To: design team. Subject: kick-off, four-probe liquid handler for large-volume solid phase extraction

Water and residue laboratories ask us for a bench machine that extracts four samples at once under positive pressure. They run it daily, overnight too, and their own technicians repair it, so wearing parts must come out with hand tools. We plan 150 a year.

**The work**
- Four samples of up to 1 L each, passed through the cartridges within 30 minutes where the sorbent allows it.
- At least 24 standard 6 mL cartridges with sealing caps, each with a 15 x 85 mm collection tube, and at least 70 test tubes of 16 x 125 mm.
- Four solvents from 1 L bottles (100 mm across, 225 high, 60 N for the four), including methanol and acetonitrile. Nitrogen at up to 2 bar for drying.
- Aqueous and organic waste leave separately. The probes are washed outside as deep as a full test tube wets them.
- No more than 0.2 mL left in a collection tube.

**Loads and motion**
- Four caps together may take 45 N to enter. Payload at the probes: 0.3 kg.
- Any move between two vessels within 5 s, repeating to 0.5 mm.
- The liquid path may never exceed 8 bar, even with a blocked line.

**Place and safety**
- Bench space 1050 wide, 700 deep, 1150 high, with bottles and lines.
- 60 kg dry; nobody lifts more than 25 kg in one piece.
- 24 V DC from outside adaptors, 300 W in all. IEC 61010-1.
- A stop or loss of power shuts off the gas. A litre spilled on the deck stays on the machine, and leaks from the solvent supply stay off electrical sockets.

**Money**
Build cost up to 14,000 euros; tooling up to 15,000 euros in total.

We have the usual instrument maker's shop: printing, machining, sheet metal, finishing, electronics and assembly. Outside firms mould, cast, extrude, forge, weld and stamp for us.

# The design

**A litre in half an hour, four times over**

The flow sizes the pumps. A 14.6 mm bore with a 60 mm stroke gives 10 mL. At 12 mm/s a stroke takes 5 s each way, plus about 1 s for the valve, so 1 L takes 100 × 11 s, or 18 minutes. One syringe shared by four samples would need 73 minutes, so each probe gets its own, in two dual pumps.

The 8 bar limit fixes the motor. Over 167 mm², 8 bar is 134 N. A 42 mm stepper held to 0.51 A gives 0.17 N m. Through a 2:1 belt and an 8 mm lead at half efficiency, that is 2π × 0.34 × 0.5 / 0.008 = 134 N. A better screw would push harder, so each channel has a trimmer, turned down until the motor stalls at 7.8 bar against a plugged line. A relief valve would add a wetted part per channel and protect only the branch it sits on. The piston stands 39 mm in front of the lead screw. Its carrier therefore runs on two bushes 29 mm apart, which see 134 × 39 / 29 = 180 N each, or 2.2 MPa.

Each channel draws through an eight-way selection valve: four solvents, gas, sample and two spare ports. The valve needs 1.2 N m; 0.3 N m through a 5.18:1 gearbox at 90% gives 1.4.

**Reaching everything without fencing in the deck**

A gantry with an X rail at front and rear is stiffer, but its front rail would lie where the racks come in and out. I choose one housing at the rear with a cantilevered arm and a vertical column on it. The strokes are 390, 300 and 190 mm.

The arm pays for this at the foremost cartridges, about 400 mm before the X guides. There 45 N makes 18 N m. Two size 15 rails 80 mm apart turn that into 220 N per rail, shared by two blocks. The Y beam, 16 by 55 mm with I of about 190,000 mm⁴, bends 45 × 373³ / (3 × 69,000 × 190,000) = 0.06 mm. Twist and guide play come on top, so repeatability has to be measured. The caps' funnels are 9 mm wide at the mouth and forgive a good deal.

X and Y use toothed belts at 350 mm/s; screws of that length would cost more and gain nothing at 0.5 mm. Reaching speed in 0.1 s takes 4 kg × 3.5 m/s² = 14 N on X and about 7 N on Y, before friction. The motors give 60 and 45 N.

Z must push, so it gets a screw of 8 mm lead; against falling it needs a brake too. At speed its motor gives 70 N against the 45 N needed. The longest move is 1.6 s up, 1.2 s across and 1.6 s down, about 4.5 s.

**Thin probes that have to push**

A 1.5 mm probe with a 1.1 mm bore, fixed in its holder and guided at the column's foot 240 mm below, buckles at about 12 N. Its share of the caps' load is 11 N, and of the drive's peak 38 N. A 2.5 mm sleeve, soldered only at its ends so that the tube between stays hard, raises that to about 120 N. The last 7 mm stay bare to enter the caps.

At the bottom of the stroke the tips stand 1 mm above the floor of a collection tube. Over a 13.2 mm bore that leaves about 0.15 mL.

**Cartridges that move without a motor**

Wash liquid must go to drain and eluate to tubes. I could motorise a carriage in each rack, but the build cost argues against two more drives with sensors and cables. Instead the probes dip into funnelled holes and push the carriage. About 0.5 kg slides on aluminium rails, some 1.5 N at a friction of 0.3. The rack's ends stop it over drain or tubes. A trough with two combs of runnels, half a row apart, separates the wastes: the cartridges stand over the aqueous comb at the stop, and over the organic one when the probes leave the carriage 11 mm short of it, where friction alone holds it.

Pressure lifts the caps: a row of four at 8 bar gives 405 N. A 4.76 mm aluminium lid holds them, with a screw at each end into strips that hook under the rails. Across the row nearest the middle, the bending moment is 9.1 N m on 41 mm of metal between the holes, or 59 MPa. Z feels only the probes' ends, 6 N.

Two racks hold 32 cartridges, a third 80 test tubes. Four rinse wells, 128 mm deep, wash the probes higher than the 124 mm a full tube can wet.

**A frame bought by the metre**

At 150 a year the tooling money decides the processes. Side supports, X chassis, Y beam, arm cover and column are extrusions: five dies, and the screw ports come with the section. Covers, shelves, trays and racks are laser cut and folded, mostly in 5052 aluminium; pump and selection cases are steel. The X and Y carriages and the mounts are milled from 6061. The pump fronts and backs are milled from polypropylene plate, because moulds of that size would take most of the tooling budget, and acetonitrile that drips on them overnight would attack ABS. Polypropylene is softer, about 1,300 MPa, but the pistons' thrust stays within the metal. A channel's weight, 13 N at 21 mm behind the front, pulls at screws 118 mm apart with 13 × 21 / 118 = 2.3 N. The thinnest post of the front, 17 by 10 mm and 214 long, would bend 2.3 × 214³ / (48 × 1,300 × 1,420) = 0.25 mm under that alone. The discs and hubs that hold the coils carry under 3 N; they are polypropylene too, as acrylic would suffer like ABS. Blocks that meet solvent are milled from polypropylene.

Pumps and solvent bottles stand on a riser of slotted profile with its own feet, tied to the base by four screws, so no lift includes everything. Two 12.7 mm bars stiffen each wide shelf. Under the bottles and their tray, 66 N, the bars alone, over 616 mm, would sag 0.7 mm; under the two pumps, 130 N, it would be 1.3 mm, which the shelf's folded walls reduce.

**Leaks, lines and loss of power**

All solvent, sample and gas lines are 3 mm tube; only the drains take 6 mm hose. The lines to the probes are retractile spirals between shelf and column. The rack tray has welded corners and sealed holes; it holds 2 L empty and about 1.6 L with the racks in. From the bare deck beside it a litre would run off, so a kerb of four strips, 12 mm high, closes that deck between tray and supports: 153,000 mm² hold 1.8 L. The strips are bedded in solvent-proof sealant. So are the supports' feet, the foot studs and the tray's left and rear edges, as screw holes lie under feet and tray. Under the solvent manifolds a second tray takes 0.52 L, against about 0.5 L that a full bottle can siphon. That is too close, so the tray must become deeper. The top shelf is open at the front, and a bottle that tips there would empty itself over the pumps. The bottles therefore stand in a third tray, 32 mm high. Inside it measures 593 by 119 mm; less four bottles, 39,000 mm² are left, which keep 1.2 L. Its front wall is 100 mm high and stops a leaning bottle above its centre of mass; windows show the level.

The gas passes a normally closed solenoid valve fed from behind the interlock relay, so it shuts whatever the rotary valves are doing. Flat cables roll along X and Y. Each lies between two latching sockets, so a technician changes one cable, not a harness.

**Building and opening it**

Base, supports and kerb come first, then the X unit, built aside. The arm, with its motor, beam and belt, is screwed to the X carriage; dowels square it. The covers close, and the Z drive goes on from its own bench. Riser, pumps, selection units and racks follow. In service, a syringe comes off with a thumb screw and its thread, the column board behind a hatch, and the racks lift out.

**Against the memo**

- 1 L in 30 minutes: met by calculation, 18 minutes.
- Vessels: met, 32 cartridges with tubes for 24, and 80 test tubes for 70. Probe washing: met, 128 mm.
- Residue: about 0.15 mL at nominal heights, but tips 0.4 mm higher would leave 0.2 mL; the tolerances from tray to tips have to be added up, and a setting for the lowest Z worked out, then tested.
- Cap load: the drive gives 70 N at speed, but the thrust runs through the Z motor's own ball bearings, whose axial rating is still to be confirmed; to be tested. Payload of 0.3 kg: met, 3 N of those 70 N.
- Move time: met, 4.5 s of 5 s. Repeatability: to be tested.
- 8 bar limit: 7.8 bar by setting; to be tested on every channel. A run-in screw can push harder, so the setting must drop by a margin measured on worn drives.
- Space: met as drawn, 922 of 1050 wide over the sample bottles, 621 of 700 deep with the head forward and the drip tray behind, 1007 of 1150 high over the lines. That leaves 79 mm of depth for the guard and its duct, and for the drain hoses, which leave the racks at the front; their run has to be worked out.
- Mass: 53 kg in all and 21.2 kg for the handler, the heaviest lift, both by estimate. The guard and the other additions may weigh 7 kg together, and no more than 3.8 kg of that may be lifted with the handler; to be weighed.
- Power: met by calculation. With 96 W adaptors for the pumps the ratings would add up to 312 W, so the pumps get 90 W ones: 120 + 2 × 90 = 300 W. A pump's motors give at most 2 × 9.4 + 2 × 1.3 = 21 W at their shafts and lose about 10 W each as heat; with 3 W for the board that makes 64 W. The handler's X and Y give 37 W together, its three motors lose some 30 W, and selection units, gas valve and board take 34 W: 101 of 120 W, and the Z brake must fit in the rest.
- Spills: met by calculation. The rack tray keeps 1.6 L, the deck beside it 1.8 L within its kerb, and the bottles' tray 1.2 L with the bottles in. Leaks at the solvent manifolds: not shown until their tray is deeper. The deck's seals are to be tested with water.
- Separate wastes: met for the cartridges, two combs with a drain each. The rinse wells share one gutter and drain for water and solvent alike; they need a second row with its own drain, whose place has to be worked out.
- Solvents and gas: met, room for four 1 L bottles and a regulator up to 2 bar. Tube and selection valves still need a named material that stands methanol and acetonitrile.
- Repair with hand tools: met for syringes, valves, belts and cables; missed for the lead screws' nuts and bearings and the piston carriers' bushes, which need a press. Spare carriers come with their bushes in, but the bearings must come off before one can be changed. The bearings need sliding fits, which would free nuts and carriers; the fits, and the play that they leave, have to be tried out.
- Daily running, overnight too: not shown. Each litre takes a piston drive through 12 m; the life of nuts, bushes and seals has to be worked out.
- Gas shut-off: to be tested. IEC 61010-1: missed without guard and exhaust; to be tested with them.
- Build and tooling cost: not costed; parts, labour and the five dies have to be priced before release.

Some weak spots remain. There is no guard, and Z can push 150 N at stall; only the interlock input protects a hand. A clear guard with a door switch on that input must enclose the head; its frame and door have to be worked out within the depth that is left. Z has no brake, and friction and the motor's detent must hold it. It needs one that closes when the switch cuts the power. Motor and encoder end 1 mm under the column's top, so a place for the brake has to be worked out. The X slot has no bellows, so vapour gets in. The relay could ignite it, so the guard needs an exhaust duct, its airflow to be worked out. Each channel is trimmed before delivery, and must be trimmed again after any repair to its piston drive or change of the pump board, which carries the trimmers.

The model below has no guard, exhaust duct, Z brake, drain hoses, deeper drip tray, second row of rinse wells or sliding bearing fits yet. Its release waits for all of them.

design.py (build123d, millimetres) builds the pieces and their assembly, and ends with product, the parts list, where each made piece names the folder of its shop programs. Its other words: bodies: what moves as one, the first standing still; joins: how the copies of a body hold; joints: a tree, each at 0 in the pose drawn; stops: copies that meet at the end of a range; couples: gears, screws, belts and cables; cables: drawn only; order: each copy with the way it comes from, and how far; show: about six seconds of the product at work; beside: lies by the product; yearly: how many are made in a year; spec: the ratings, loads, sizes and flows of such a product; drives: what moves each axis; tools: tool points with their payload. Part 1 of 6:

FILE: design.py
"""Four-probe liquid handler for solid phase extraction, with its riser, two dual syringe pumps and four selection valves."""
import math
from collections import defaultdict
from contextlib import contextmanager
from functools import cache

from build123d import *


X, Y, Z = Vector(1, 0, 0), Vector(0, 1, 0), Vector(0, 0, 1)
CUT = Mode.SUBTRACT
SIDES = (-1, 1)

# ---------------------------------------------------------------- stock and standards
SHEET, STOUT_SHEET, SHELF_SHEET, BASE_SHEET = 1.52, 1.9, 2.28, 3.04  # inside bend radius = thickness
CORNER_GAP = 0.2  # between the walls of a folded shelf
TRAY_CORNER, BASE_CORNER, BASE_CORNER_MITRE = 4, 6.35, 25  # square bars that are welded into the corners of the pans
PITCH = {2.5: 0.45, 3: 0.5, 4: 0.7, 5: 0.8, 6: 1, 6.35: 0.907, 8: 1, 10: 1, 12: 1, 16: 1.5}  # 6.35 is the 1/4-28 liquid port
CORE = {2.5: 2.05, 3: 2.5, 4: 3.3, 5: 4.2, 6: 5, 6.35: 5.5, 8: 7, 10: 9, 12: 11, 16: 14.5}
CLEAR = {3: 3.4, 4: 4.5, 5: 5.5, 6: 6.6}
CAP_HEAD = {3: (5.5, 2.5), 4: (7, 3), 5: (8.5, 4), 6: (10, 5)}  # ISO 4762: head, key
BUTTON_HEAD = {3: (5.7, 1.65, 2), 4: (7.6, 2.2, 2.5), 5: (9.5, 2.75, 3), 6: (10.5, 3.3, 4)}  # ISO 7380: head, height, key
COUNTERBORE = {3: 6.2, 4: 7.8, 5: 9.5, 6: 11}
SUNK_HEAD = 2.24  # ISO 10642: head over thread
TAPPING_D, TAPPING_PILOT = 2.9, 2.3
LEAD_IN, PRESS = 0.4, 0.02  # PRESS: how much smaller a hole is than the bush or pin in it
BEARING_FIT, JOURNAL_FIT = 0.012, 0.006  # seat N6, journal k5
CLINCH = {3: (4.2, 6.3, 1.5), 4: (5.4, 7.9, 2), 5: (6.4, 8.7, 2), 6: (8.7, 11, 4)}  # shank, body, height
SEAL_D, SEAL_BORE, SEAL_FREE, SEAL_T = 8.5, 5.2, 0.6, 0.5  # a sealing washer for M5, free and as squeezed
DISTANCE_L = 5  # of the bought spacers
SQUARE_NUT, SQUARE_NUT_T = 5.5, 1.8  # DIN 562 M3
STANDOFF_D, STANDOFF_L, BOARD_T = 4.2, 8, 1.6
DOWEL_D, DOWEL_L = 3, 8  # ISO 2338: pressed into one piece, and free by PRESS in the other
PORT_THREAD, BARB_THREAD = 6.35, 10
LINE_D, NUT_BORE, NUT_HEX, NUT_HEX_L, NUT_REACH = 3, 3.1, 8, 5, 14  # every liquid and gas line is 3 mm tube, and every fitting is for it

# Bought drive parts
M42, M42_HOLES, M42_THREAD, M42_PILOT, M42_LONG, M42_SHORT, M42_SHAFT = 42.3, 31, 4.5, 22, 40, 34, 5  # NEMA 17
M57, M57_HOLES, M57_PILOT, M57_LONG, M57_FLANGE, M57_SHAFT = 56.4, 47.14, 38.1, 56, 5, 6.35  # NEMA 23
SHAFT_L, SHAFT_FLAT, ENCODER_D, ENCODER_L = 24, 0.5, 30, 11
GEARBOX_D, GEARBOX_L, GEARBOX_PCD, GEARBOX_SHAFT, GEARBOX_RATIO = 36, 28, 28, 8, 5.18
# Guide size: rail height, total height, block width, block length, hole spacing along and across
GUIDE = {15: (10, 16, 32, 42, 20, 25), 12: (8, 13, 27, 34.7, 15, 20), 9: (6.5, 10, 20, 39.9, 16, 15)}
GUIDE_TAPS = {15: (5, 40, 4), 12: (4, 25, 3.5), 9: (4, 20, 3)}  # thread and hole pitch of the rail, depth of the block's M3 holes
BEARING = {625: (5, 8.5, 16, 5), 695: (5, 7.6, 13, 4)}  # bore, inner ring, outside, width
SCREW_D, JOURNAL_D, NUT_BODY, NUT_FLANGE, NUT_FLANGE_T, NUT_L, NUT_PCD = 8, 5, 10, 21, 6, 12, 16
SCREW_CLEAR, NUT_COUNTERBORE, NUT_GRIP = SCREW_D + 0.4, 6, 35 - NUT_FLANGE_T  # for M3 x 35: 0.25 round its head, and a wall of 0.8 to the lead screw's bore
BUFFER_D, BUFFER_L, BUFFER_STUD = 10, 12, 4
# Past each end of its range an axis meets only its buffer for OVERRUN, and its rail runs on for RAIL_SPARE. At full speed X squeezes a buffer by 6.7, Y by 4.7, Z by 5
OVERRUN, RAIL_SPARE = 7, 8
STOP_T, STOP_W, STOP_H, STOP_AXIS = 9, 15, 26, 21  # the block that holds a buffer end-on to its carriage
STOP_SCREW_PITCH = 8
FLAG_D, FLAG_L, FLAG_SEAT, FLAG_CLEAR = 2.5, 16, 5, 3.5
FORK_H, FORK_BASE, FORK_GAP, FORK_SCREW = 10, 3, 3.6, 10.5
FLAT_FORK_H, FLAT_FORK_W = BUFFER_L - OVERRUN, 10  # the sensors of Y and Z lie flat, and their flags pass right through
X_BELT_PITCH, X_BELT_W, X_BELT_T, X_TEETH = 3, 9, 1.2, 20  # HTD 3M; T: the belt's back, without its teeth
BELT_PITCH, BELT_W, BELT_T, Y_TEETH, SMALL_TEETH, LARGE_TEETH = 2, 6, 0.63, 20, 16, 32  # 2GT
TOOTH = {3: (2, 1.2), 2: (1.2, 0.8)}  # width and depth of a groove for a belt's tooth, by pitch
PULLEY_HUB = 7
CLAMP_L, CLAMP_W, CLAMP_EDGE, CLAMP_HOLES, BELT_SQUEEZE = 30, 15, 3.2, 18, 0.1
CLIP_T, CLIP_H, CLIP_REACH = 1.5, 14, 11
FLAT_CABLE, FLAT_CABLE_W = 0.3, 8  # high-flex flat cable at 1.0 with stiffened ends, pin 1 to pin 1; each axis has one of seven cores and a narrower one of six
FLAT_PAIR, FLAT_MOUTH, FLAT_RISE = 15, 4.3, 1  # their sockets, Molex 200528: pitch of a pair; the mouth from a socket's middle, and over the board
EDGE_CLIP_T, EDGE_CLIP_L, EDGE_CLIP_H = 3, 10, 9
TUBE_GUIDE_T, TUBE_GUIDE_W, TUBE_GUIDE_REACH, TUBE_GUIDE_PITCH = 4, 21, 13, 4.5


def grid(xs, ys, zs):
    """Every point that the listed coordinates give."""
    xs, ys, zs = [v if isinstance(v, (list, tuple)) else [v] for v in (xs, ys, zs)]
    return [Vector(x, y, z) for x in xs for y in ys for z in zs]


def both(half, middle=0):
    return [middle - half, middle + half]


def row(count, pitch, middle=0):
    return [middle + (k - (count - 1) / 2) * pitch for k in range(count)]


def moved(points, by):
    return [Vector(p) + by for p in points]


def tip_radius(teeth, pitch):
    """Radius over the teeth of a timing pulley: the belt's cords lie an eighth of a pitch further out."""
    return teeth * pitch / (2 * math.pi) - 0.127 * pitch


# ---------------------------------------------------------------- base: origin in the middle of the deck
BASE_W, BASE_D, BASE_H, FOOT_H, FOOT_D = 597, 541, 38, 12, 32
DECK = FOOT_H + BASE_H
KERB_W, KERB_H, KERB_INSET, KERB_GAP = 5, 12, 10.5, 0.3  # strips round the deck beside the rack tray, clear of its bends; sealant fills the gaps at their ends
POST_D, POST_L, POST_STUD, POST_THREAD, POST_CHAMFER = 25, BASE_H - BASE_SHEET, 16, 15, 0.5
FEET = [*grid(both(277), -248, 0), *grid(both(262), 248, 0)]
RIB_W, RIB_H, RIB_L, RIB_YS = 12.7, 22.225, 570, (-220, -110)
RIB_SCREW_XS = (-130, 278)  # under the rack tray
SUPPORT_W, SUPPORT_D, SUPPORT_WALL, SUPPORT_CAP = 22, 170, 3, 6
HOUSING_Y, HOUSING_LOW, HOUSING_TOP = 100, 209, 404
HOUSING_W = BASE_W - 2 * SUPPORT_W
SUPPORT_X, SUPPORT_Y = (BASE_W - SUPPORT_W) / 2, HOUSING_Y + SUPPORT_D / 2
SUPPORT_H = HOUSING_TOP - SUPPORT_CAP - DECK
SUPPORT_PORTS = (-73, -10, 73)

# ---------------------------------------------------------------- X housing: origin under the middle of its front
HOUSING_H = HOUSING_TOP - HOUSING_LOW
WINDOW_LEFT, WINDOW_LOW, WINDOW_TOP, SEAM = -193, 90, 160, 0.4
COVER_LIP, COVER_SCREW_XS, COVER_SCREW_Y = 18, row(3, 230), 98
REAR_SCREW_EDGE = 11.5
PANEL_AT, PANEL_W, PANEL_H, FILM = Vector(-240, 0, 70), 55, 24, 0.5
DISPLAY_W, DISPLAY_H, DISPLAY_T, DISPLAY_X = 20, 11, 8.5, -12
PANEL_LAMPS = grid(5, 0, both(4))
PANEL_POSTS = [Vector(22, 0, 7), *grid(both(22), 0, -26)]
PANEL_BOARD, PANEL_BOARD_AT = (56, 44), Vector(0, 0, -9.5)
MODEL_PLATE, MODEL_PLATE_AT, MAKER_PLATE, MAKER_PLATE_AT, PLATE_T = (55, 25), Vector(-240, 0, 38), (74, 20), Vector(225, 0, 36), 0.61
MAIN_BOARD, MAIN_BOARD_AT = (170, 110), Vector(-105, 0, 95)
BOARD_EDGE, BOARD_CORNER = 5, 2
REAR_Z, REAR_SWITCH_X, REAR_JACK_X, REAR_LAN_X, REAR_STOP_X, REAR_BUS_XS, REAR_GAS_X = 45, 30, 65, 100, 135, (170, 205), 240
SWITCH_HOLE = (19.4, 13.1)  # for a snap-in rocker switch of 19 x 13, with room for the powder
BUS_SOCKET, INTERLOCK_SOCKET = (16, 12), (12, 8)  # mounting thread, coupling thread: M12 of IEC 61076-2-101, M8 of IEC 61076-2-104
SOCKET_IN, SOCKET_OUT, SOCKET_FLAT, COUPLING_L, PLUG_L, JACK_THREAD = 14, 8, 1, 6, 26, 8
LAN_W, LAN_H, LAN_L, LAN_SCREW, LAN_WINDOW = 36, 20, 22, 13.7, (15, 14)
VENT_L, VENT_W, VENT_PITCH = 40, 4, 10

# ---------------------------------------------------------------- X drive: origin on the chassis' face, at the belt's height
X_AT = Vector(0, 180, 330)
X_RANGE = (-85, 305)
WEB, CHASSIS_FLANGE, CHASSIS_BOSS, CHASSIS_FRONT, CHASSIS_REAR = 6, 5, 10, -30, 40
CHASSIS_LOW, CHASSIS_TOP = HOUSING_LOW + SHEET - X_AT.Z, HOUSING_TOP - SHEET - X_AT.Z
CHASSIS_PORTS = [*grid(0, (CHASSIS_FRONT + CHASSIS_BOSS / 2, CHASSIS_REAR - CHASSIS_BOSS / 2), CHASSIS_LOW + CHASSIS_BOSS / 2), Vector(0, WEB + 2, 57)]
X_GUIDE, X_RAIL_Z, X_BLOCK_X, X_CARRIAGE_X, X_CARRIAGE_T = 15, 40, 26, -98, 8
X_SPAN = X_RANGE[1] - X_RANGE[0] + 2 * X_BLOCK_X + GUIDE[X_GUIDE][3]
X_MIDDLE = X_CARRIAGE_X + sum(X_RANGE) / 2
X_RAIL_L, X_RAIL_HOLES = X_SPAN + 2 * RAIL_SPARE, row(7, 80)  # those that take a screw
X_RAIL_DOWELS = grid(both(180, X_MIDDLE), WEB, both(X_RAIL_Z, -(X_GUIDE + DOWEL_D) / 2))  # each rail is pushed down on two, which are reamed in one set-up
X_CARRIAGE_HALF = 48
X_STOPS = grid([X_CARRIAGE_X + end + s * (X_CARRIAGE_HALF + BUFFER_L) for s, end in zip(SIDES, X_RANGE)], 0, -52)
X_MOTOR_X, X_IDLER_X, X_BELT_Y = -246, 250, -5.5
TENSIONER_L, TENSIONER_H, TENSIONER_T, TENSIONER_SCREW = 26, 56, 10, 21
X_FLAG = Vector(-30, 0, -64)
X_FORK = Vector(X_CARRIAGE_X + X_FLAG.X + X_RANGE[0] + 2, 0, X_FLAG.Z)
X_CLIP = Vector(X_MIDDLE - 6, 0, -96)
CHASSIS_CABLE_HOLES, CABLE_HOLE_D, GROMMET_WALL = grid((-240, X_MIDDLE - 30), 0, -92), 29, 1.5  # the grommets pass a 9-way plug
X_BLOCK_SCREWS = [p + q for p in grid(both(X_BLOCK_X), 0, both(X_RAIL_Z)) for q in grid(both(GUIDE[X_GUIDE][4] / 2), 0, both(GUIDE[X_GUIDE][5] / 2))]
JAW_X, JAW_H, JAW_SCREWS = -26, 12, grid(both(4), 0, 2)  # beside the arm's root, so that the belt comes off with the arm in place
ARM_BOARD, ARM_BOARD_AT = (64, 44), Vector(-48, -X_CARRIAGE_T - DISTANCE_L, -60)  # on the carriage, behind the lower cover
ARM_BOARD_HOLES = [*grid(6, (-4, 17), 0), Vector(27, -4, 0)]

# ---------------------------------------------------------------- Y arm: origin on its middle line, at the root
ARM_AT = Vector(-78, 148, 333)
Y_RANGE = (-100, 200)
ARM_W, ARM_H, ARM_WALL, ARM_CROWN, ARM_L, ARM_CAP, ARM_SPIGOT = 44, 62, 2, 10, 414, 3, 3
ARM_CAP_SCREW = Vector(0, 0, -2)
# Inside the arm
ARM_SLOT = (-12, 20)
BEAM_LEFT, BEAM_FACE, BEAM_LOW, BEAM_TOP, BEAM_WALL, BEAM_L = -19.5, -3.5, -28.5, 26.5, 3, 396
BEAM_PORTS = grid((BEAM_LEFT + BEAM_FACE) / 2, 0, both(20, (BEAM_LOW + BEAM_TOP) / 2))
ROOT_T, ROOT_XS = 8, (-28, 34)
ROOT_SCREWS, ROOT_DOWELS = grid(ROOT_XS, 0, (-20, 22)), grid(ROOT_XS, 0, 1)
Y_GUIDE, Y_RAIL_Z, Y_BLOCK_SPAN, Y_RAIL_HOLES = 12, 4, 72, row(4, 50, -112.5) + row(4, 50, 112.5)
Y_RAIL_L = Y_RANGE[1] - Y_RANGE[0] + Y_BLOCK_SPAN + 2 * RAIL_SPARE
Y_BLOCKS = both((Y_BLOCK_SPAN - GUIDE[Y_GUIDE][3]) / 2)
Y_CARRIAGE_AT = Vector(BEAM_FACE + GUIDE[Y_GUIDE][1], -BUFFER_L - Y_RANGE[1] - Y_BLOCK_SPAN / 2, Y_RAIL_Z)
Y_BELT_X, Y_BELT_Z, Y_MOTOR_Y, Y_IDLER_Y = 8, -19.5, -22, -380
Y_PLATE_T, Y_PLATE_L, Y_PLATE_SCREWS = 10.5, 44, both(22)
Y_BUFFER, Y_FORK = Vector(15.5, 0, Y_RAIL_Z - 10), Vector(12.3, 0, Y_RAIL_Z + 7)  # the buffers meet the carriage, beside its rail blocks
CAP_DRAW, Y_TENSION = 0.6, 2  # what the cap has left to draw the cover tight; how far the idler shifts each way
SPIGOT_PLAY = 0.35  # a side, between the cap's spigot and the cover: for two coats of powder and the extrusion's scatter
TIP_T, TIP_RIGHT, TIP_FOOT, TIP_FOOT_W = ARM_L - BEAM_L - ARM_CAP - ARM_SPIGOT - CAP_DRAW, 6, 4, 12
TIP_EAR = (19.5, Y_BUFFER.Z + 4.5)  # its outer upper corner
Y_CARRIAGE_LOW, Y_CARRIAGE_TOP = -15, 14  # the clip on its top runs clear of the crown with the cover resting on its rib
Y_CARRIAGE_NOSE, Y_NOSE_LOW, Y_NECK_END, Y_HEEL = -53, -1.5, -18, 6
Y_CLAMP_Y, Y_CLAMP_L, Y_CLAMP_HOLES = -1.5, 24, 14
Y_BELT_GAP = BELT_T - BELT_SQUEEZE
Y_CARRIAGE_T = Y_BELT_X + tip_radius(Y_TEETH, BELT_PITCH) + Y_BELT_GAP - Y_CARRIAGE_AT.X
CARRIAGE_CLIP = Vector(Y_CARRIAGE_T - EDGE_CLIP_T / 2, 5, Y_CARRIAGE_TOP)
BEAM_CLIP_GAP = 1.5  # to the rail blocks that pass under it
BEAM_CLIP = Vector(BEAM_FACE + EDGE_CLIP_T / 2, Y_CARRIAGE_AT.Y + CARRIAGE_CLIP.Y + sum(Y_RANGE) / 2, Y_RAIL_Z + GUIDE[Y_GUIDE][2] / 2 + BEAM_CLIP_GAP)
Y_CLAMP_Z = Y_BELT_Z + BELT_W / 2 + 2.8 - Y_RAIL_Z
Y_BLOCK_SCREWS = [p + q for p in grid(0, Y_BLOCKS, 0) for q in grid(0, both(GUIDE[Y_GUIDE][4] / 2), both(GUIDE[Y_GUIDE][5] / 2))]

# ---------------------------------------------------------------- Z drive: origin on the lead screw, at the column's lower end
COLUMN_AT = Vector(-26.5, -140, 280)
Z_RANGE = (-188, 2)
COLUMN_W, COLUMN_FRONT, COLUMN_REAR, COLUMN_L, COLUMN_R, COLUMN_CAP = 57, -25, 28, 410, 6, 4
SLOT_X, SLOT_W, SLOT_LOW, SLOT_TOP = -9, 13, 62, 350
TONGUE_W, TONGUE_T, HOLDER_LOW, HOLDER_H, TONGUE_TOP = 7, 10, 256, 32, 346
TONGUE_RELIEF, TONGUE_ENDS = 5.5, (3, 10)  # cut from its back, so that its ends pass over those of the slot
PROBE_PITCH, PROBE_D, PROBE_BORE, PROBE_Y, PROBE_MIDDLE = 18, 1.5, 1.1, -37, 21.5
PROBE_TIP = -26  # at the end of the stroke the tips stand just over the floor of the collection tubes
PROBE_XS = row(4, PROBE_PITCH, PROBE_MIDDLE)
# A sleeve stiffens each probe down to its last 7 mm: it buckles at 120 N, against 38 N of the Z drive's peak
SLEEVE_D, SLEEVE_HOLE, PROBE_BARE = 2.5, 2.7, 7
CAP_GUIDE = Vector(14, -17, COLUMN_L + COLUMN_CAP)
HOLDER_XS, HOLDER_T, HOLDER_GROOVE, HOLDER_SCREW_Z = (-15, 55.5), 18, 2, 9
FOOT_PLATE_T, GUIDE_FOOT_T = 7, 5
# Inside the column
COLUMN_WALL, COLUMN_BACK, COLUMN_BOSS = 2.5, 5, 7
COLUMN_PORTS = grid(both(25), 0, 0)
COLUMN_INSIDE = COLUMN_REAR - COLUMN_BACK
COLUMN_MOUNTS, COLUMN_RAISE = [Vector(0, -8.5, 9), Vector(0, 8.5, -5.5), Vector(0, 16, 0)], 40  # a second set of holes lifts the drive over tall vessels
COLUMN_DOWELS, COLUMN_DOWEL_OUT = grid(0, (-9.5, 8.5), 2), 2.3
COLUMN_MOUNT_Z = ARM_AT.Z + Y_RAIL_Z - COLUMN_AT.Z
Z_GUIDE, Z_LEAD, Z_PLATE_T, Z_PLATE_W, Z_RAIL_HOLES = 9, 8, 8, 42.5, row(3, 40, -70) + row(3, 40, 70)
Z_PLATE_SCREWS, Z_BUFFER, Z_FORK = both(8), Vector(-16.3, 0, 0), Vector(16, -3, 0)
SLIDE_H, SLIDE_XS, SLIDE_FRONT, SLIDE_BACK = 36, (-21, 20), -20, COLUMN_INSIDE - GUIDE[Z_GUIDE][1]
SLIDE_Z = SLOT_TOP - BUFFER_L - Z_RANGE[1] - SLIDE_H / 2
Z_SPAN = Z_RANGE[1] - Z_RANGE[0] + GUIDE[Z_GUIDE][3]
Z_MIDDLE, Z_RAIL_L = SLIDE_Z + sum(Z_RANGE) / 2, round(Z_SPAN) + 2 * RAIL_SPARE
Z_BLOCK_GRIP, Y_BLOCK_GRIP = 5.4, 2.9  # under the heads of the blocks' screws
Z_BLOCK_SCREWS = grid(both(GUIDE[Z_GUIDE][5] / 2, SLOT_X), 0, both(GUIDE[Z_GUIDE][4] / 2))
TONGUE_SCREWS = both(12)
HATCH, HATCH_AT, HATCH_COVER, HATCH_SCREWS = (40, 42), Vector(0, COLUMN_REAR, 31), (44, 60), grid(0, 0, both(26))  # in the column's back
HATCH_SLOT, HATCH_SLOT_Z = (26, 2), 19
COLUMN_BOARD, COLUMN_BOARD_AT, COLUMN_BOARD_HOLES = (34, 36), Vector(0, SHEET, -2), grid(both(12.5), 3, 0)  # on the hatch's cover
PORT_DEPTH, COLLAR_D, COLLAR_BORE, COLLAR_L = 11, 5, PROBE_D + 0.1, 4
PROBE_L = HOLDER_LOW + HOLDER_H - PORT_DEPTH + COLLAR_L - PROBE_TIP
SLEEVE_L = PROBE_L - COLLAR_L - PROBE_BARE

# ---------------------------------------------------------------- riser
UPRIGHT_W, UPRIGHT_D, UPRIGHT_X, UPRIGHT_Y, UPRIGHT_TOP, UPRIGHT_CAP = 30, 60, 323, 235, 969, 8
T_SLOT, T_LIP, T_WIDE, T_DEEP = 8, 2.2, 16, 9  # slot 8 of the 30 series, for M6 nuts
BAR_FRONT, BAR_L, BAR_H, PAD_H = 45, 250, 15.875, 13
UPRIGHT_LOW = PAD_H + BAR_H
UPRIGHT_L = UPRIGHT_TOP - UPRIGHT_CAP - UPRIGHT_LOW
UPRIGHT_CORES = both(UPRIGHT_W / 2)
TIE_D, TIE_WALL, SPACER_D, SPACER_WALL = 12.7, 3, 11.112, 3.3
TIE_YS, TIE_L = (135, 195), UPRIGHT_X - UPRIGHT_W / 2 - BASE_W / 2
SHELF_W, SHELF_Y, SHELF_D, SHELF_ZS, SHELF_LIP, SHELF_WALL = 2 * UPRIGHT_X - UPRIGHT_W, 108, 157, (446, 766), 16, 92
SHELF_WINDOW, SHELF_WINDOW_X, SHELF_WINDOW_Z = (190, 50), 140, 40
SHELF_SCREWS = [*grid(0, UPRIGHT_Y - UPRIGHT_W / 2 - SHELF_Y, (22, 72)), Vector(0, UPRIGHT_Y + UPRIGHT_W / 2 - SHELF_Y, 47)]
STIFFENER, STIFFENER_YS, STIFFENER_XS = 12.7, (12, 143), row(3, 280)  # the front one lies behind the lip
SHELF_GUIDE = Vector(20, STIFFENER_YS[0] + STIFFENER / 2, -SHELF_SHEET - STIFFENER / 2)
SIDE_SHELF_W, SIDE_SHELF_Y, SIDE_SHELF_D, SIDE_SHELF_ZS, SIDE_SHELF_LIP, GUSSET_H, GUSSET_Y = 96, 98, 160, (437, 609), 10, 78, 36
SIDE_SHELF_SCREWS = grid(0, UPRIGHT_Y - UPRIGHT_W / 2 - SIDE_SHELF_Y, (-20, -62))
REGULATOR_AT, REGULATOR_L, REGULATOR_W, KNOB_D, KNOB_L = Vector(375, 186, 812), 60, 44, 33, 44
BRACKET_H, BRACKET_D, BRACKET_L = 60, 24, 52
REGULATOR_SCREWS, REGULATOR_PORT_X = grid(4, 0, both(14)), 2
MANIFOLD_AT, MANIFOLD_W, MANIFOLD_T, MANIFOLD_TOP, MANIFOLD_PORTS = Vector(UPRIGHT_X + UPRIGHT_W / 2, UPRIGHT_Y + UPRIGHT_W / 2, 724), 20, 12, 52, row(4, 10, 29)
SPLITTER_W, SPLITTER_H, SPLITTER_T, SPLITTER_RUN, SPLITTER_THREAD, SPLITTER_PORT = 30, 26, 16, 10, 7.5, (7.5, 6.5)  # one manifold for each solvent, behind the top shelf
DRIP_W, DRIP_D, DRIP_AT, DRIP_EAR, DRIP_SCREWS = 540, 70, Vector(0, SHELF_D, 10), 16, grid(both(248), 0, 24)
GAS_VALVE_AT, GAS_VALVE_T, GAS_VALVE_LOW, GAS_VALVE_INLET = MANIFOLD_AT + Z * 132, 16, -50, -40  # behind the regulator
SOLENOID_D, SOLENOID_L, SOLENOID_Y = 20, 30, -32
BOTTLE_D, BOTTLE_H, BOTTLE_XS, BOTTLE_Y, BOTTLE_Z = 100, 224, row(4, 144), 185, SHELF_ZS[1] + SHEET
BOTTLE_TRAY_W, BOTTLE_TRAY_YS, BOTTLE_TRAY_H, BOTTLE_GUARD_H, BOTTLE_WINDOW = 596, (124.5, 246.5), 32, 100, (60, 40, 80)  # it lies between the two rows of screws in the top shelf
SAMPLE_D, SAMPLE_H, SAMPLE_BOTTLES = 104, 233, grid(both(409), (115, 240), 0)
CAP_D, CAP_H, NECK_D = 41, 29, 36  # 38 mm closure

# ---------------------------------------------------------------- pump: origin on the shelf, under the middle of its front
PUMP_X, PUMP_W, PUMP_H, PUMP_D, PUMP_R, PUMP_FOOT, PUMP_FOOT_D = 149, 218, 248, 141, 20, 27, 30
PUMP_Y, PUMP_TIES = SHELF_Y + SHELF_D - SHELF_SHEET - PUMP_D, grid(both(60), 0, 78)  # two screws draw it against the shelf's rear wall, clear of the Z column
WALL_HOLES = [p + Vector(x, SHELF_D, 0) for x in both(PUMP_X) for p in PUMP_TIES]
PUMP_MIDDLE = PUMP_FOOT + PUMP_H / 2
BEZEL_T, BEZEL_EDGE, BACK_T, RIM_L, RIM_W = 10, 4, 6, 10, 7
CHANNEL_XS, FACE_W, FACE_LOW, FACE_TOP, FACE_T = (-43, 56), 70, 48, 261, 8
PUMP_LAMPS, BAND_Z, BAND_H, BAND_W, BAND_RIB = grid(-86, 0, (252, 243)), 38, 12, 196, 4  # ribs divide the band under the edges of the face plates
PUMP_FEET = grid(both(85), (30, 112), PUMP_FOOT)
PUMP_SEAM, CASE_SCREW_YS, BASE_SCREW_Z, HOOD_SCREW_ZS = 105, (BEZEL_T + RIM_L / 2, PUMP_D - BACK_T - RIM_L / 2), 80, (120, 240)
PUMP_BOARD, PUMP_BOARD_Z, PUMP_BOSS = (170, 110), 150, 5
PUMP_TRIMMERS, TRIMMER_HOLE = grid([x - 7.5 for x in CHANNEL_XS], -28.5, 0), 5  # they set the stall pressure, and are turned from behind, through back and board
PUMP_SOCKET_Z, PUMP_JACK_X, PUMP_BUS_XS = 52, -50, (-15, 20)
COIL_D, COIL_BORE, COIL_H, COIL_Y, COIL_DISC_T = 120, 84, 8, 72, 3
# One channel: origin on the back of its face plate, under the syringe
STROKE, VALVE_Z, VALVE_D, VALVE_L, VALVE_EAR, VALVE_FLAT, VALVE_TURN = 60, 241, 38, 28, 21.5, 18, 120
SYRINGE_Y, SYRINGE_D, SYRINGE_BORE, SYRINGE_CAP, PISTON_L, PISTON_ROD = -23, 18, 14.6, 7.5, 10, 6
DRIVE_SLOT, NOSE_W, CARRIER_Z, NOSE_H = (12, 56, 149), 10, 63, 12
SENSOR_AT, SENSOR_W, SENSOR_H, SENSOR_T = Vector(-47, -BEZEL_T, 153.5), 10, 22, 14
SENSOR_AXIS, SENSOR_FLOOR, SENSOR_SCREW = 9.5, 4, 7
# Behind the face plate
LEAD, LEAD_Y, ROD_X, ROD_D, BUSH_D, BUSH_L, CARRIER_H, BLOCK_T, ROD_SEAT = 8, 16, 19, 8, 10, 10, 40, 12, 8
ROD_FIT, BUSH_PLAY = 0.02, 0.02  # ISO 3547: rod f7, housing H7; the bush is oversize
CARRIER_YS, CARRIER_STEP = both(11, LEAD_Y), CARRIER_H - 8
TOP_BLOCK_Z = CARRIER_Z + CARRIER_H + NUT_FLANGE_T + STROKE
WING_W, WING_T, WING_PLATE_X, WING_BEZEL_X, BLOCK_W = 87, 6, 31.5, 40, 52
PISTON_BELT_SPAN, PISTON_BELT_Z, PISTON_FORK = 45.7, TOP_BLOCK_Z + 20, Vector(-17, LEAD_Y, 0)  # a 140 mm belt
PISTON_MOTOR_Y, PISTON_TENSION = LEAD_Y + PISTON_BELT_SPAN, 0.5  # the motor shifts so far each way
ROTOR_D, ROTOR_L, PASSAGE = 14, 22, 1.6

# ---------------------------------------------------------------- selection valve unit: origin on its shelf, under the middle of its front
UNIT_X, UNIT_Y, UNIT_W, UNIT_H, UNIT_D, UNIT_FOOT = 387.5, 101, 79, 84, 150, 3
UNIT_KNEE, UNIT_SLOPE, UNIT_SLOPE_L = 61, 25, 22
HEAD_Z, HEAD_D, HEAD_L, COLLAR_RING_D, COLLAR_RING_L, HEAD_SCREW, HEAD_PORTS, HEAD_PORT_R = 32, 25, 12, 38, 12, 15.6, 8, 9
KEYPAD_W, KEYPAD_H, KEY_X, KEY_D = 70, 18, 23, 9
DISPLAY_BOARD, DISPLAY_BOARD_HOLES = (72, 16), grid(both(32), 0, 0)  # behind the keypad
TAIL_SLOT, TAIL_AT = (7, 1.6), (-15.5, 6)  # for the keypad's tail
UNIT_INSIDE = UNIT_W - 2 * SHEET - 0.4
UNIT_PLAY = 0.4  # a side, between the hood and the chassis' end walls, for the powder and the bends' scatter
MOUNT_W, MOUNT_H, MOUNT_T, MOUNT_BORE, UNIT_TAB = 42, 36, 12, 18, 15
INDEX_D, INDEX_L, INDEX_Y, INDEX_THREAD, INDEX_REACH, INDEX_HEAD = 15.875, 6, 4.5, 5, 8.5, 7  # the collar on the valve's shaft and its Hall switch
MAGNET_D, MAGNET_T, MAGNET_SEAT = 3, 2, 5.8
UNIT_SCREWS = grid(0, (25, 80), UNIT_FOOT + 10)
UNIT_BOARD, UNIT_BOARD_Y, UNIT_SOCKET_Z, UNIT_SOCKET_X = (66, 54), 117, 52, 17
GEARBOX_SCREWS = grid(both(GEARBOX_PCD / math.sqrt(8)), 0, both(GEARBOX_PCD / math.sqrt(8)))

# ---------------------------------------------------------------- racks: origin under the middle of the front
TRAY_XS, TRAY_YS, TRAY_H = (-144, 295), (-268, 64), 16
RACK_Y, RACK_Z, RACK_H, RACK_LIP, RACK_TAB, RACK_SIDE = -262, DECK + SHEET, 154.5, 14, 16, 58
RACK_XS, RACK_W, WIDE_X, WIDE_W, WIDE_L = (-81, 39), 116, 191, 180, 262
BAND, TRACK_W, RIVET_D, RIVET_Y, RACK_GAP = 30, 75, 3, 10.5, 3.5
RIVET_LOW, RIVET_HIGH = (12, 48), (RACK_H - 12, RACK_H - 23)
BARBS, BARB_HEX, BARB_L = grid(both(41), 0, 67.5), 14, 20
CARRIAGE_W, CARRIAGE_L, CARRIAGE_H, CARRIAGE_Y, CARRIAGE_KEEL, CARRIAGE_PLAY = 81, 136, 30, 245, 5, 1.2
RACK_L = CARRIAGE_Y + CARRIAGE_L / 2 + SHEET  # the rack's ends stop the carriage over the drain and over the tubes
ROW_PITCH, PUSH_Y, PUSH_D, PUSH_MOUTH = 22, 56, 2.8, 8
CARTRIDGES = grid(row(4, PROBE_PITCH), row(4, ROW_PITCH), 0)
CARRIAGE_RANGE = (SHEET + CARRIAGE_L / 2 - CARRIAGE_Y, 0)
CARTRIDGE_D, CARTRIDGE_BORE, CARTRIDGE_L, CARTRIDGE_RIM = 15.5, 12.7, 76, 1.2
CAP_MOUTH, CAP_THROAT = (4.5, 2), (PROBE_D / 2 + 0.03, -5)  # radius and height at the ends of a sealing cap's funnel
CAP_LID_T, CAP_LID_HOLE, LID_SCREWS = 4.76, 10, grid(0, both(47.5), 0)
LID_SCREW_L, LID_KNOB_D, LID_KNOB_H = 40, 16, 3.5  # DIN 653 M4
CARRIAGE_TOP, RIM_POCKET, RIM_POCKET_DEPTH = CARRIAGE_H - CAP_LID_T, (73, 86), CARTRIDGE_RIM + CAP_MOUTH[1] + 0.2
CARTRIDGE_Z = CARRIAGE_TOP - RIM_POCKET_DEPTH
KEEPER_W, KEEPER_DROP, KEEPER_SCREWS, KEEL_END = 12, 2.2, grid(both(18), 0, 0), 10  # two strips hook under the rails
TROUGH_L, TROUGH_H, TROUGH_DEPTH, GUTTER, RUNNEL = 125, 32, 27, 12, 8
TUBE_D, TUBE_L, TUBE_BLOCK_H, TUBE_SEAT, TUBE_KEEL, TUBE_KEEL_H = 15, 85, 55, 44, 60, 1.2
TUBE_BLOCK_W, TUBE_BLOCK_YS = TRACK_W - 1.6, (-44, 54)  # it lifts out between the rails with its tubes
GRIP_W, GRIP_ZS, GRIP_WINDOW, GRIP_SCREWS = 68, (2, 140), (52, 108, 132), grid(0, 0, (12, 45))
VIAL_D, VIAL_L, LID_T, LID_GAP, LID_L, LID_Y = 16, 125, 12, 16, 236, 130
VIAL_LOW, VIAL_END, VIAL_SEAT, VIAL_SHELF_W = RACK_H + LID_GAP - 3 - VIAL_L, 7.5, 12, 168
VIALS = grid(row(8, PROBE_PITCH), row(10, ROW_PITCH, LID_Y), 0)
LID_POSTS = grid(both(79), both(110, LID_Y), 0)
RINSE_AT, RINSE_W, RINSE_YS, RINSE_H, WELL_D, WELL_DEPTH = Vector(WIDE_X, 21, RACK_Z), 84, (-12, 25), 150, 11.5, 128
SPILL_W, SPILL_DEPTH, SPILL_LEDGE, RINSE_GUTTER_XS, RINSE_GUTTER_YS, RINSE_GUTTER_DEPTH = 14.5, 3, 1.5, (-30, 32), (10.5, 21), 16
RINSE_POSTS, RINSE_POST_D, RINSE_POST_H, RINSE_POST_STUD = grid(both(30), sum(RINSE_GUTTER_YS) / 2, 0), 10, 30, 10
RINSE_HOLES = moved(RINSE_POSTS, RINSE_AT - Z * RACK_Z)
RACK_PINS, RACK_PIN_D, RACK_PIN_H, RACK_PIN_STUD = grid((*RACK_XS, WIDE_X), RIB_YS, 0), 8.5, 8, 16

# ---------------------------------------------------------------- the boards' connectors, from each board's middle
HEADER_H = 6
MAIN_PLUGS = {"X motor": (-77, 26), "X home": (-77, -6), "panel": (-77, -28), "Y drive": (-45, -47), "Z drive": (26, -47), "switch": (48, -47), "supply": (63, -47),
              "network": (77, 34), "interlock": (77, 14), "bus 1": (77, -6), "bus 2": (77, -28), "gas": (62, 48)}
ARM_PLUGS = {"Y drive": (15, -17), "Z drive": (-15, -17), "column": (-15, 17), "Y motor": (19, 6.5), "Y home": (21, 16)}
COLUMN_PLUGS = {"Z drive": (0, 13), "Z motor": (-5, -13), "Z home": (11, -5.5)}
DISPLAY_PLUGS = {"keys": (19.5, 0), "tail": (TAIL_AT[0], -3)}
PANEL_PLUG = (0, 16)
PUMP_PLUGS = {"piston 1": (CHANNEL_XS[0], -47), "piston 2": (CHANNEL_XS[1], -47), "valve 1": (CHANNEL_XS[0], 47), "valve 2": (CHANNEL_XS[1], 47), "home 1": (-77, -18), "home 2": (30, -3),
              "pressure 1": (-77, 0), "pressure 2": (8, -3), "lamps": (-77, 28), "supply": (-66, -47), "bus 1": (-15, -47), "bus 2": (20, -47)}
UNIT_PLUGS = {"motor": (0, -22), "keys": (28, 0), "bus 1": (-13, 22), "bus 2": (13, 22)}


# ================================================================ features
def frame(point, z_dir=Z, x_dir=None):
    z_dir = Vector(z_dir)
    return Plane(origin=point, z_dir=z_dir, x_dir=x_dir or (Y if abs(z_dir.X) > 0.9 else X))


def front(y=0):
    """Sketch plane with x to the right and z up; its normal points to the front."""
    return frame((0, y, 0), -Y)


def flank(x=0):
    """Sketch plane with y to the right and z up; its normal is +x."""
    return frame((x, 0, 0), X)


def level(z=0):
    return frame((0, 0, z))


def shape(*corners):
    """A polygon; a third number rounds that corner."""
    with BuildSketch() as sketch:
        Polygon(*[c[:2] for c in corners], align=None)
        for u, v, *radius in corners:
            if radius and radius[0]:
                fillet(sketch.vertices().sort_by_distance((u, v, 0))[0], radius[0])
    return sketch.sketch


def oblong(u0, u1, v0, v1, r=0):
    return shape((u0, v0, r), (u1, v0, r), (u1, v1, r), (u0, v1, r))


def prism(plane, sketch, depth, mode=Mode.ADD):
    extrude(plane * sketch, amount=abs(depth), dir=plane.z_dir * math.copysign(1, depth), mode=mode)


def block(xs, ys, zs, mode=Mode.ADD):
    with Locations((min(xs), min(ys), min(zs))):
        Box(*[abs(b - a) for a, b in (xs, ys, zs)], align=Align.MIN, mode=mode)


def lathe(profile, points=((0, 0, 0),), along=Z, mode=Mode.ADD):
    """Revolves (radius, height) corners about an axis through each point."""
    with BuildPart() as turned:
        revolve(Plane.XZ * shape(*profile), Axis.Z)
    with Locations(*[frame(p, along) for p in points]):
        add(turned.part, mode=mode)


def rod(points, along, d, length, mode=Mode.ADD):
    with Locations(*[frame(p, along) for p in points]):
        Cylinder(d / 2, length, align=(Align.CENTER, Align.CENTER, Align.MIN), mode=mode)


def drill(points, along, d, depth):
    rod(points, along, d, depth, CUT)


def drill_blind(points, along, d, depth):
    lathe([(0, 0), (d / 2, 0), (d / 2, depth), (0, depth + 0.3 * d)], points, along, CUT)


def tap_blind(points, along, m, depth):
    drill_blind(points, along, CORE[m], depth + 2 * PITCH[m])
    drill(points, along, m, depth)


def seat(points, along, d, depth):
    """A bore with a lead-in."""
    lathe([(0, 0), (d / 2 + LEAD_IN, 0), (d / 2, LEAD_IN), (d / 2, depth), (0, depth)], points, along, CUT)


def counterbore(points, along, m, sink, depth):
    drill(points, along, COUNTERBORE[m], sink)
    drill(points, along, CLEAR[m], depth)


def countersink(points, along, m, depth):
    head, hole = SUNK_HEAD * m / 2, CLEAR[m] / 2
    lathe([(0, 0), (head, 0), (hole, head - hole), (hole, depth), (0, depth)], points, along, CUT)


def socket_holes(points, thread, depth):
    """In a wall whose outer face looks to the rear; the flat keeps the socket from turning."""
    with BuildSketch() as hole:
        Circle(thread / 2 + 0.1)
        with Locations((0, thread - SOCKET_FLAT + 0.1)):
            Rectangle(thread, thread, mode=CUT)
        fillet(hole.vertices().group_by(Axis.Y)[-1], 2.1)
    for p in points:
        prism(frame(p, -Y), hole.sketch, depth, CUT)


def flange(middle, out, up, width, leg, t=SHEET, r=None, angle=90):
    """Bends a flange from a sheet's edge, which runs out along out and turns toward up. middle: of the edge, on the face inside the bend.
    leg: its flat length, or its corners (along the edge, beyond the bend). Gives middle, out and up at the leg's end."""
    r, a, along = r or t, math.radians(angle), out.cross(up)
    with BuildSketch() as bend:
        with BuildLine():
            inner, outer = [CenterArc((0, r), radius, -90, angle) for radius in (r, r + t)]
            Line(inner @ 0, outer @ 0)
            Line(inner @ 1, outer @ 1)
        make_face()
    prism(Plane(middle - along * width / 2, x_dir=out, z_dir=along), bend.sketch, width)
    root = middle + out * r * math.sin(a) + up * r * (1 - math.cos(a))
    out, up = out * math.cos(a) + up * math.sin(a), up * math.cos(a) - out * math.sin(a)
    corners = leg if isinstance(leg, list) else [(-width / 2, 0), (width / 2, 0), (width / 2, leg), (-width / 2, leg)]
    prism(Plane(root, x_dir=along, z_dir=up), shape(*corners), -t)
    return root + out * max(c[1] for c in corners), out, up


def eared(width, leg, ear):
    """A flange's corners where it runs past its bend at both ends, to close the corners of a tray."""
    return [(-width / 2 - ear, 0), (width / 2 + ear, 0), (width / 2 + ear, leg), (-width / 2 - ear, leg)]


def pan(xs, ys, z, up, height, t, corner, front_wall=None):
    """A tray with four walls: outside sizes, z the outer face of its floor. Each corner is notched for a square bar."""
    w, d, middle, leg = xs[1] - xs[0], ys[1] - ys[0], Vector(sum(xs) / 2, sum(ys) / 2, z) + up * t, height - 2 * t
    block(both(w / 2 - 2 * t, middle.X), both(d / 2 - corner, middle.Y), (z, middle.Z))
    block(both(w / 2 - corner, middle.X), both(d / 2 - 2 * t, middle.Y), (z, middle.Z))
    for s, wall in zip(SIDES, (front_wall or leg, leg)):
        flange(middle + X * s * (w / 2 - 2 * t), X * s, up, d - 2 * corner, leg, t)
        flange(middle + Y * s * (d / 2 - 2 * t), Y * s, up, w - 2 * corner, wall, t)


def channel(width, ys, z, up, height, t=SHEET, r=None):
    """A U along y: outside sizes, z the outer face of its web."""
    r = r or t
    flat, middle = width / 2 - r - t, Vector(0, sum(ys) / 2, z) + up * t
    block(both(flat), ys, (z, middle.Z))
    for s in SIDES:
        flange(middle + X * s * flat, X * s, up, ys[1] - ys[0], height - r - t, t, r)


def board_holes(size):
    """In the corners, and halfway along a long board."""
    return grid(both(size[0] / 2 - BOARD_EDGE) + [0] * (size[0] > 150), both(size[1] / 2 - BOARD_EDGE), 0)


def stood_up(points):
    """A pattern in x and y, stood up in x and z."""
    return [Vector(p.X, 0, p.Y) for p in points]


# ================================================================ standard parts
def hex_socket(z, key, depth):
    with BuildSketch() as socket:
        RegularPolygon(key / 2, 6, major_radius=False)
    prism(level(z), socket.sketch, -depth, CUT)


def shank(m, length):
    return [(0, -length), (0.38 * m, -length), (m / 2, 0.12 * m - length)]


@cache
def make_cap_screw(m, length):
    head, key = CAP_HEAD[m]
    with BuildPart() as screw:
        lathe([*shank(m, length), (m / 2, 0), (head / 2, 0), (head / 2, 0.9 * m), (head / 2 - 0.09 * m, m), (0, m)])
        hex_socket(m, key, 0.55 * m)
    return screw.part


@cache
def make_button_screw(m, length):
    head, height, key = BUTTON_HEAD[m]
    with BuildPart() as screw:
        lathe([*shank(m, length), (m / 2, 0), (head / 2, 0), (head / 2, 0.15 * height), (0.44 * head, 0.45 * height), (0.22 * head, height), (0, height)])
        hex_socket(height, key, 0.6 * height)
    return screw.part


@cache
def make_sunk_screw(m, length):
    head = SUNK_HEAD * m / 2
    with BuildPart() as screw:
        lathe([*shank(m, length), (m / 2, m / 2 - head), (head, 0), (0, 0)])
        hex_socket(0, BUTTON_HEAD[m][2], 0.44 * m)
    return screw.part


@cache
def make_set_screw(m, length):
    with BuildPart() as screw:
        lathe([*shank(m, length), (m / 2, 0), (0, 0)])
        hex_socket(0, m / 2, 0.5 * m)
    return screw.part


@cache
def make_tapping_screw(length):
    r = TAPPING_D / 2
    with BuildPart() as screw:
        lathe([(0, -length), (0.3, -length), (r, 2.3 - length), (r, 0), (2.75, 0), (2.75, 1.4), (1.8, 2.4), (0, 2.4)])
        block(both(1.4), both(0.3), (1.2, 2.4), CUT)
        block(both(0.3), both(1.4), (1.2, 2.4), CUT)
    return screw.part


@cache
def make_sleeve(outside, bore, length):
    """Standoffs, bushes, spacers and bearing rings."""
    with BuildPart() as sleeve:
        lathe([(bore / 2, 0), (outside / 2, 0), (outside / 2, length), (bore / 2, length)])
    return sleeve.part


@cache
def make_pin(d, length):
    with BuildPart() as pin:
        lathe([(0, 0), (0.4 * d, 0), (d / 2, 0.1 * d), (d / 2, length - 0.1 * d), (0.4 * d, length), (0, length)])
    return pin.part


def make_stud(m, length):
    with BuildPart() as stud:
        lathe([(0, 0), (m / 2, 0), (m / 2, length - 0.12 * m), (0.38 * m, length), (0, length)])
    return stud.part


def make_rack_pin():
    """Its cone leads a rack in from 2.5 mm aside; the stud holds the tray down."""
    with BuildPart() as pin:
        lathe([*shank(5, RACK_PIN_STUD), (2.5, 0), (RACK_PIN_D / 2, 0), (RACK_PIN_D / 2, 2), (1.9, RACK_PIN_H), (0, RACK_PIN_H)])
        hex_socket(RACK_PIN_H, 2.5, 3)
    return pin.part


def make_rinse_post():
    with BuildPart() as post:
        r = RINSE_POST_D / 2
        lathe([*shank(5, RINSE_POST_STUD), (2.5, 0), (r, 0), (r, RINSE_POST_H - 4), (r - 2, RINSE_POST_H), (0, RINSE_POST_H)])
        hex_socket(RINSE_POST_H, 3, 4)
    return post.part


def make_lid_screw():
    with BuildPart() as screw:
        r = LID_KNOB_D / 2
        lathe([*shank(4, LID_SCREW_L), (2, 0), (r - 0.4, 0), (r, 0.4), (r, LID_KNOB_H - 0.4), (r - 0.4, LID_KNOB_H), (0, LID_KNOB_H)])
    return screw.part


def make_magnet():
    with BuildPart() as magnet:
        rod([(0, 0, 0)], Z, MAGNET_D, MAGNET_T)
    return magnet.part


def make_square_nut():
    with BuildPart() as nut:
        block(both(SQUARE_NUT / 2), both(SQUARE_NUT / 2), (0, SQUARE_NUT_T))
        drill([(0, 0, 0)], Z, 3, SQUARE_NUT_T)
    return nut.part


def make_clinch_nut(m):
    neck, body, height = CLINCH[m]
    with BuildPart() as nut:
        lathe([(m / 2, -0.9), (neck / 2, -0.9), (neck / 2, 0), (body / 2, 0), (body / 2, height), (m / 2, height)])
    return nut.part


def make_rivet():
    r, grip = RIVET_D / 2, 2 * SHEET
    with BuildPart() as rivet:
        lathe([(0, 1.8), (1.3, 1.5), (2.2, 0.8), (2.6, 0), (r, 0), (r, -grip), (2.6, -grip), (2.2, -grip - 0.8), (1.3, -grip - 1.5), (0, -grip - 1.8)])
    return rivet.part

def make_inner_ring(number):
    bore, ring, _, width = BEARING[number]
    return make_sleeve(ring, bore, width)


def make_outer_ring(number):
    _, ring, outside, width = BEARING[number]
    return make_sleeve(outside, ring + 0.1, width)


def make_slot_nut():
    """Origin on the face that bears under the slot's lips."""
    with BuildPart() as nut:
        prism(front(7), shape((-3.8, 1.5), (-3.8, 0), (-7, 0), (-7, -2), (-4, -5), (4, -5), (7, -2), (7, 0), (3.8, 0), (3.8, 1.5)), 14)
        drill([(0, 0, 1.5)], -Z, 6, 6.5)
    return nut.part


def make_slot_cover():
    with BuildPart() as strip:
        half = T_SLOT / 2
        prism(level(), shape((-half, 0), (half, 0), (half, T_LIP), (half + 0.6, T_LIP), (half - 1, T_DEEP), (half - 1.6, T_DEEP), (half - 1, 1), (1 - half, 1), (1.6 - half, T_DEEP), (1 - half, T_DEEP), (-half - 0.6, T_LIP), (-half, T_LIP)), UPRIGHT_L)
    return strip.part


def make_upright_cap():
    with BuildPart() as cap:
        prism(level(), oblong(*both(UPRIGHT_W / 2), *both(UPRIGHT_D / 2), 2), UPRIGHT_CAP)
        fillet(cap.edges().group_by(Axis.Z)[-1], 1.5)
        rod(grid(0, UPRIGHT_CORES, 0), -Z, CORE[6] + 0.08, 8)  # pegs with crush ribs, drawn smooth
    return cap.part


def make_riser_pad():
    with BuildPart() as pad:
        prism(level(), oblong(*both(UPRIGHT_W / 2), *both(UPRIGHT_W / 2), 2), -PAD_H)
        rod([(0, 0, 0)], Z, 6, 10)
    return pad.part


def make_base_foot():
    with BuildPart() as foot:
        lathe([(0, -FOOT_H), (FOOT_D / 2, -FOOT_H, 4), (FOOT_D / 2, 0), (3, 0), (3, 10), (0, 10)])
    return foot.part


def make_pump_foot():
    with BuildPart() as foot:
        lathe([(0, -PUMP_FOOT), (PUMP_FOOT_D / 2, -PUMP_FOOT, 5), (PUMP_FOOT_D / 2, -6, 3), (6, 0), (2, 0), (2, -10), (0, -10)])
    return foot.part


def make_stick_foot():
    with BuildPart() as foot:
        lathe([(0, 0), (5, 0), (4.2, -UNIT_FOOT), (0, -UNIT_FOOT)])
    return foot.part


def make_grommet(hole, wall):
    with BuildPart() as grommet:
        r, bore, lip = hole / 2, hole / 2 - GROMMET_WALL, hole / 2 + GROMMET_WALL
        lathe([(bore, -1), (lip, -1), (lip, 0), (r, 0), (r, wall), (lip, wall), (lip, wall + 1), (bore, wall + 1)])
    return grommet.part


def make_buffer():
    with BuildPart() as buffer:
        lathe([(0, -BUFFER_STUD), (2, -BUFFER_STUD), (2, 0), (BUFFER_D / 2, 0), (BUFFER_D / 2, BUFFER_L, 0.6), (0, BUFFER_L)])
    return buffer.part


# ================================================================ bought drive parts
def motor_body(z, length, encoder=True):
    """A 42 mm stepper behind the plane z: end bells, lamination stack, plug and encoder housing."""
    def octagon(corner):
        a, b = M42 / 2, M42 / 2 - corner
        return shape((b, -a), (a, -b), (a, b), (b, a), (-b, a), (-a, b), (-a, -b), (-b, -a))
    prism(level(z), octagon(3), -8)
    prism(level(z - 8), octagon(6), 17 - length)
    prism(level(z - length), octagon(3), 9)
    if encoder:
        lathe([(0, 0), (ENCODER_D / 2, 0), (ENCODER_D / 2, ENCODER_L, 2), (0, ENCODER_L)], [(0, 0, z - length)], -Z)
        block(both(8), (0, M42 / 2 - 2), (z - length - ENCODER_L + 2, z - length))


def rotor_room(shaft, length, top, core):
    drill([(0, 0, top)], -Z, shaft + 0.1, top + length - 2)
    drill([(0, 0, -8)], -Z, core + 0.4, length - 17)


def rotor_core(shaft, length, core):
    rod([(0, 0, 0)], -Z, shaft, length - 2.1)
    rod([(0, 0, -8.05)], -Z, core, length - 17.1)


def flatted_shaft(d, length=SHAFT_L):
    rod([(0, 0, 0)], Z, d, length)
    block((d / 2 - SHAFT_FLAT, d), both(d), (4, length), CUT)


M42_SCREWS = grid(both(M42_HOLES / 2), both(M42_HOLES / 2), 0)
M57_SCREWS = grid(both(M57_HOLES / 2), both(M57_HOLES / 2), 0)


@cache
def make_motor_42(length, shaft=M42_SHAFT, open_cover=False):
    with BuildPart() as motor:
        motor_body(0, length)
        rod([(0, 0, 0)], Z, M42_PILOT, 2)
        drill(M42_SCREWS, -Z, 3, M42_THREAD)
        rotor_room(shaft, length, 2, 22)
        if open_cover:
            drill([(0, 0, 0)], -Z, shaft + 0.1, length + ENCODER_L)
    return motor.part


@cache
def make_rotor_42(length):
    with BuildPart() as rotor:
        rotor_core(M42_SHAFT, length, 22)
        flatted_shaft(M42_SHAFT)
    return rotor.part


def make_motor_57():
    with BuildPart() as motor:
        half = M57 / 2
        prism(level(), oblong(-half, half, -half, half, 4), -M57_LONG)
        for p in M57_SCREWS:
            prism(level(-M57_FLANGE), oblong(*both(6, p.X * 1.03), *both(6, p.Y * 1.03), 3), -M57_LONG, CUT)
        drill(M57_SCREWS, -Z, 5, M57_FLANGE)
        rod([(0, 0, 0)], Z, M57_PILOT, 1.6)
        lathe([(0, 0), (ENCODER_D / 2 + 3, 0), (ENCODER_D / 2 + 3, ENCODER_L + 4, 2), (0, ENCODER_L + 4)], [(0, 0, -M57_LONG)], -Z)
        rotor_room(M57_SHAFT, M57_LONG, 1.6, 34)
    return motor.part


def make_rotor_57():
    with BuildPart() as rotor:
        rotor_core(M57_SHAFT, M57_LONG, 34)
        flatted_shaft(M57_SHAFT)
    return rotor.part


def make_gearmotor():
    with BuildPart() as motor:
        motor_body(-GEARBOX_L, M42_SHORT)
        lathe([(0, 2), (M42_PILOT / 2, 2), (M42_PILOT / 2, 0), (GEARBOX_D / 2, 0), (GEARBOX_D / 2, -GEARBOX_L), (0, -GEARBOX_L)])
        drill([(p.X, p.Z, 0) for p in GEARBOX_SCREWS], -Z, 3, 7)
        drill([(0, 0, 2)], -Z, GEARBOX_SHAFT + 0.1, 12)
        drill([(0, 0, -10)], -Z, 24.4, 8)
    return motor.part


def make_gearmotor_output():
    with BuildPart() as output:
        rod([(0, 0, 0)], -Z, GEARBOX_SHAFT, 11)
        rod([(0, 0, -10.05)], -Z, 24, 7.9)
        flatted_shaft(GEARBOX_SHAFT, SHAFT_L - 2)
    return output.part


def make_z_screw():
    """The rotor of the Z motor, with its own lead screw. Its rear end lies open in the encoder's cover, where an anvil backs it while the foot bearing is pressed on."""
    with BuildPart() as screw:
        length = SLOT_TOP + Z_PLATE_T
        rotor_core(SCREW_D, M42_LONG, 22)
        rod([(0, 0, 0)], -Z, SCREW_D, M42_LONG + ENCODER_L)
        rod([(0, 0, 0)], Z, SCREW_D, length - 2)
        rod([(0, 0, 0)], Z, JOURNAL_D + JOURNAL_FIT, length + BEARING[695][3])
    return screw.part


def make_piston_screw():
    with BuildPart() as screw:
        top = PISTON_BELT_Z + BELT_W / 2 + 1.5 + PULLEY_HUB - CARRIER_Z
        rod([(0, 0, 0)], Z, SCREW_D, TOP_BLOCK_Z - CARRIER_Z)
        rod([(0, 0, -BEARING[625][3])], Z, JOURNAL_D + JOURNAL_FIT, top + BEARING[625][3])
        block((JOURNAL_D / 2 - SHAFT_FLAT, SCREW_D), both(SCREW_D), (top - 10, top), CUT)
    return screw.part


NUT_SCREWS = grid(both(NUT_PCD / 2), 0, 0)


@cache
def make_lead_nut():
    with BuildPart() as nut:
        bore = SCREW_D / 2 + 0.03
        lathe([(bore, -NUT_L), (NUT_BODY / 2, -NUT_L), (NUT_BODY / 2, 0), (NUT_FLANGE / 2, 0), (NUT_FLANGE / 2, NUT_FLANGE_T), (bore, NUT_FLANGE_T)])
        drill(NUT_SCREWS, Z, 3, NUT_FLANGE_T)
    return nut.part


def rail_section(size, play=0):
    w, h = size / 2 + play, GUIDE[size][0] + play
    groove = [(w, h - 4 + play), (w - 1, h - 3.2), (w - 1, h - 2.3 - play), (w, h - 1.5 - 2 * play), (w, h)]
    return shape((-w, 0), (w, 0), *groove, *[(-u, v) for u, v in groove[::-1]])


def rail_holes(size, length):
    pitch = GUIDE_TAPS[size][1]
    return grid(row((length - 10) // pitch + 1, pitch), 0, 0)


def make_rail(size, length):
    """A profile rail along x, tapped through."""
    with BuildPart() as rail:
        prism(flank(-length / 2), rail_section(size), length)
        drill(rail_holes(size, length), Z, GUIDE_TAPS[size][0], GUIDE[size][0])
    return rail.part
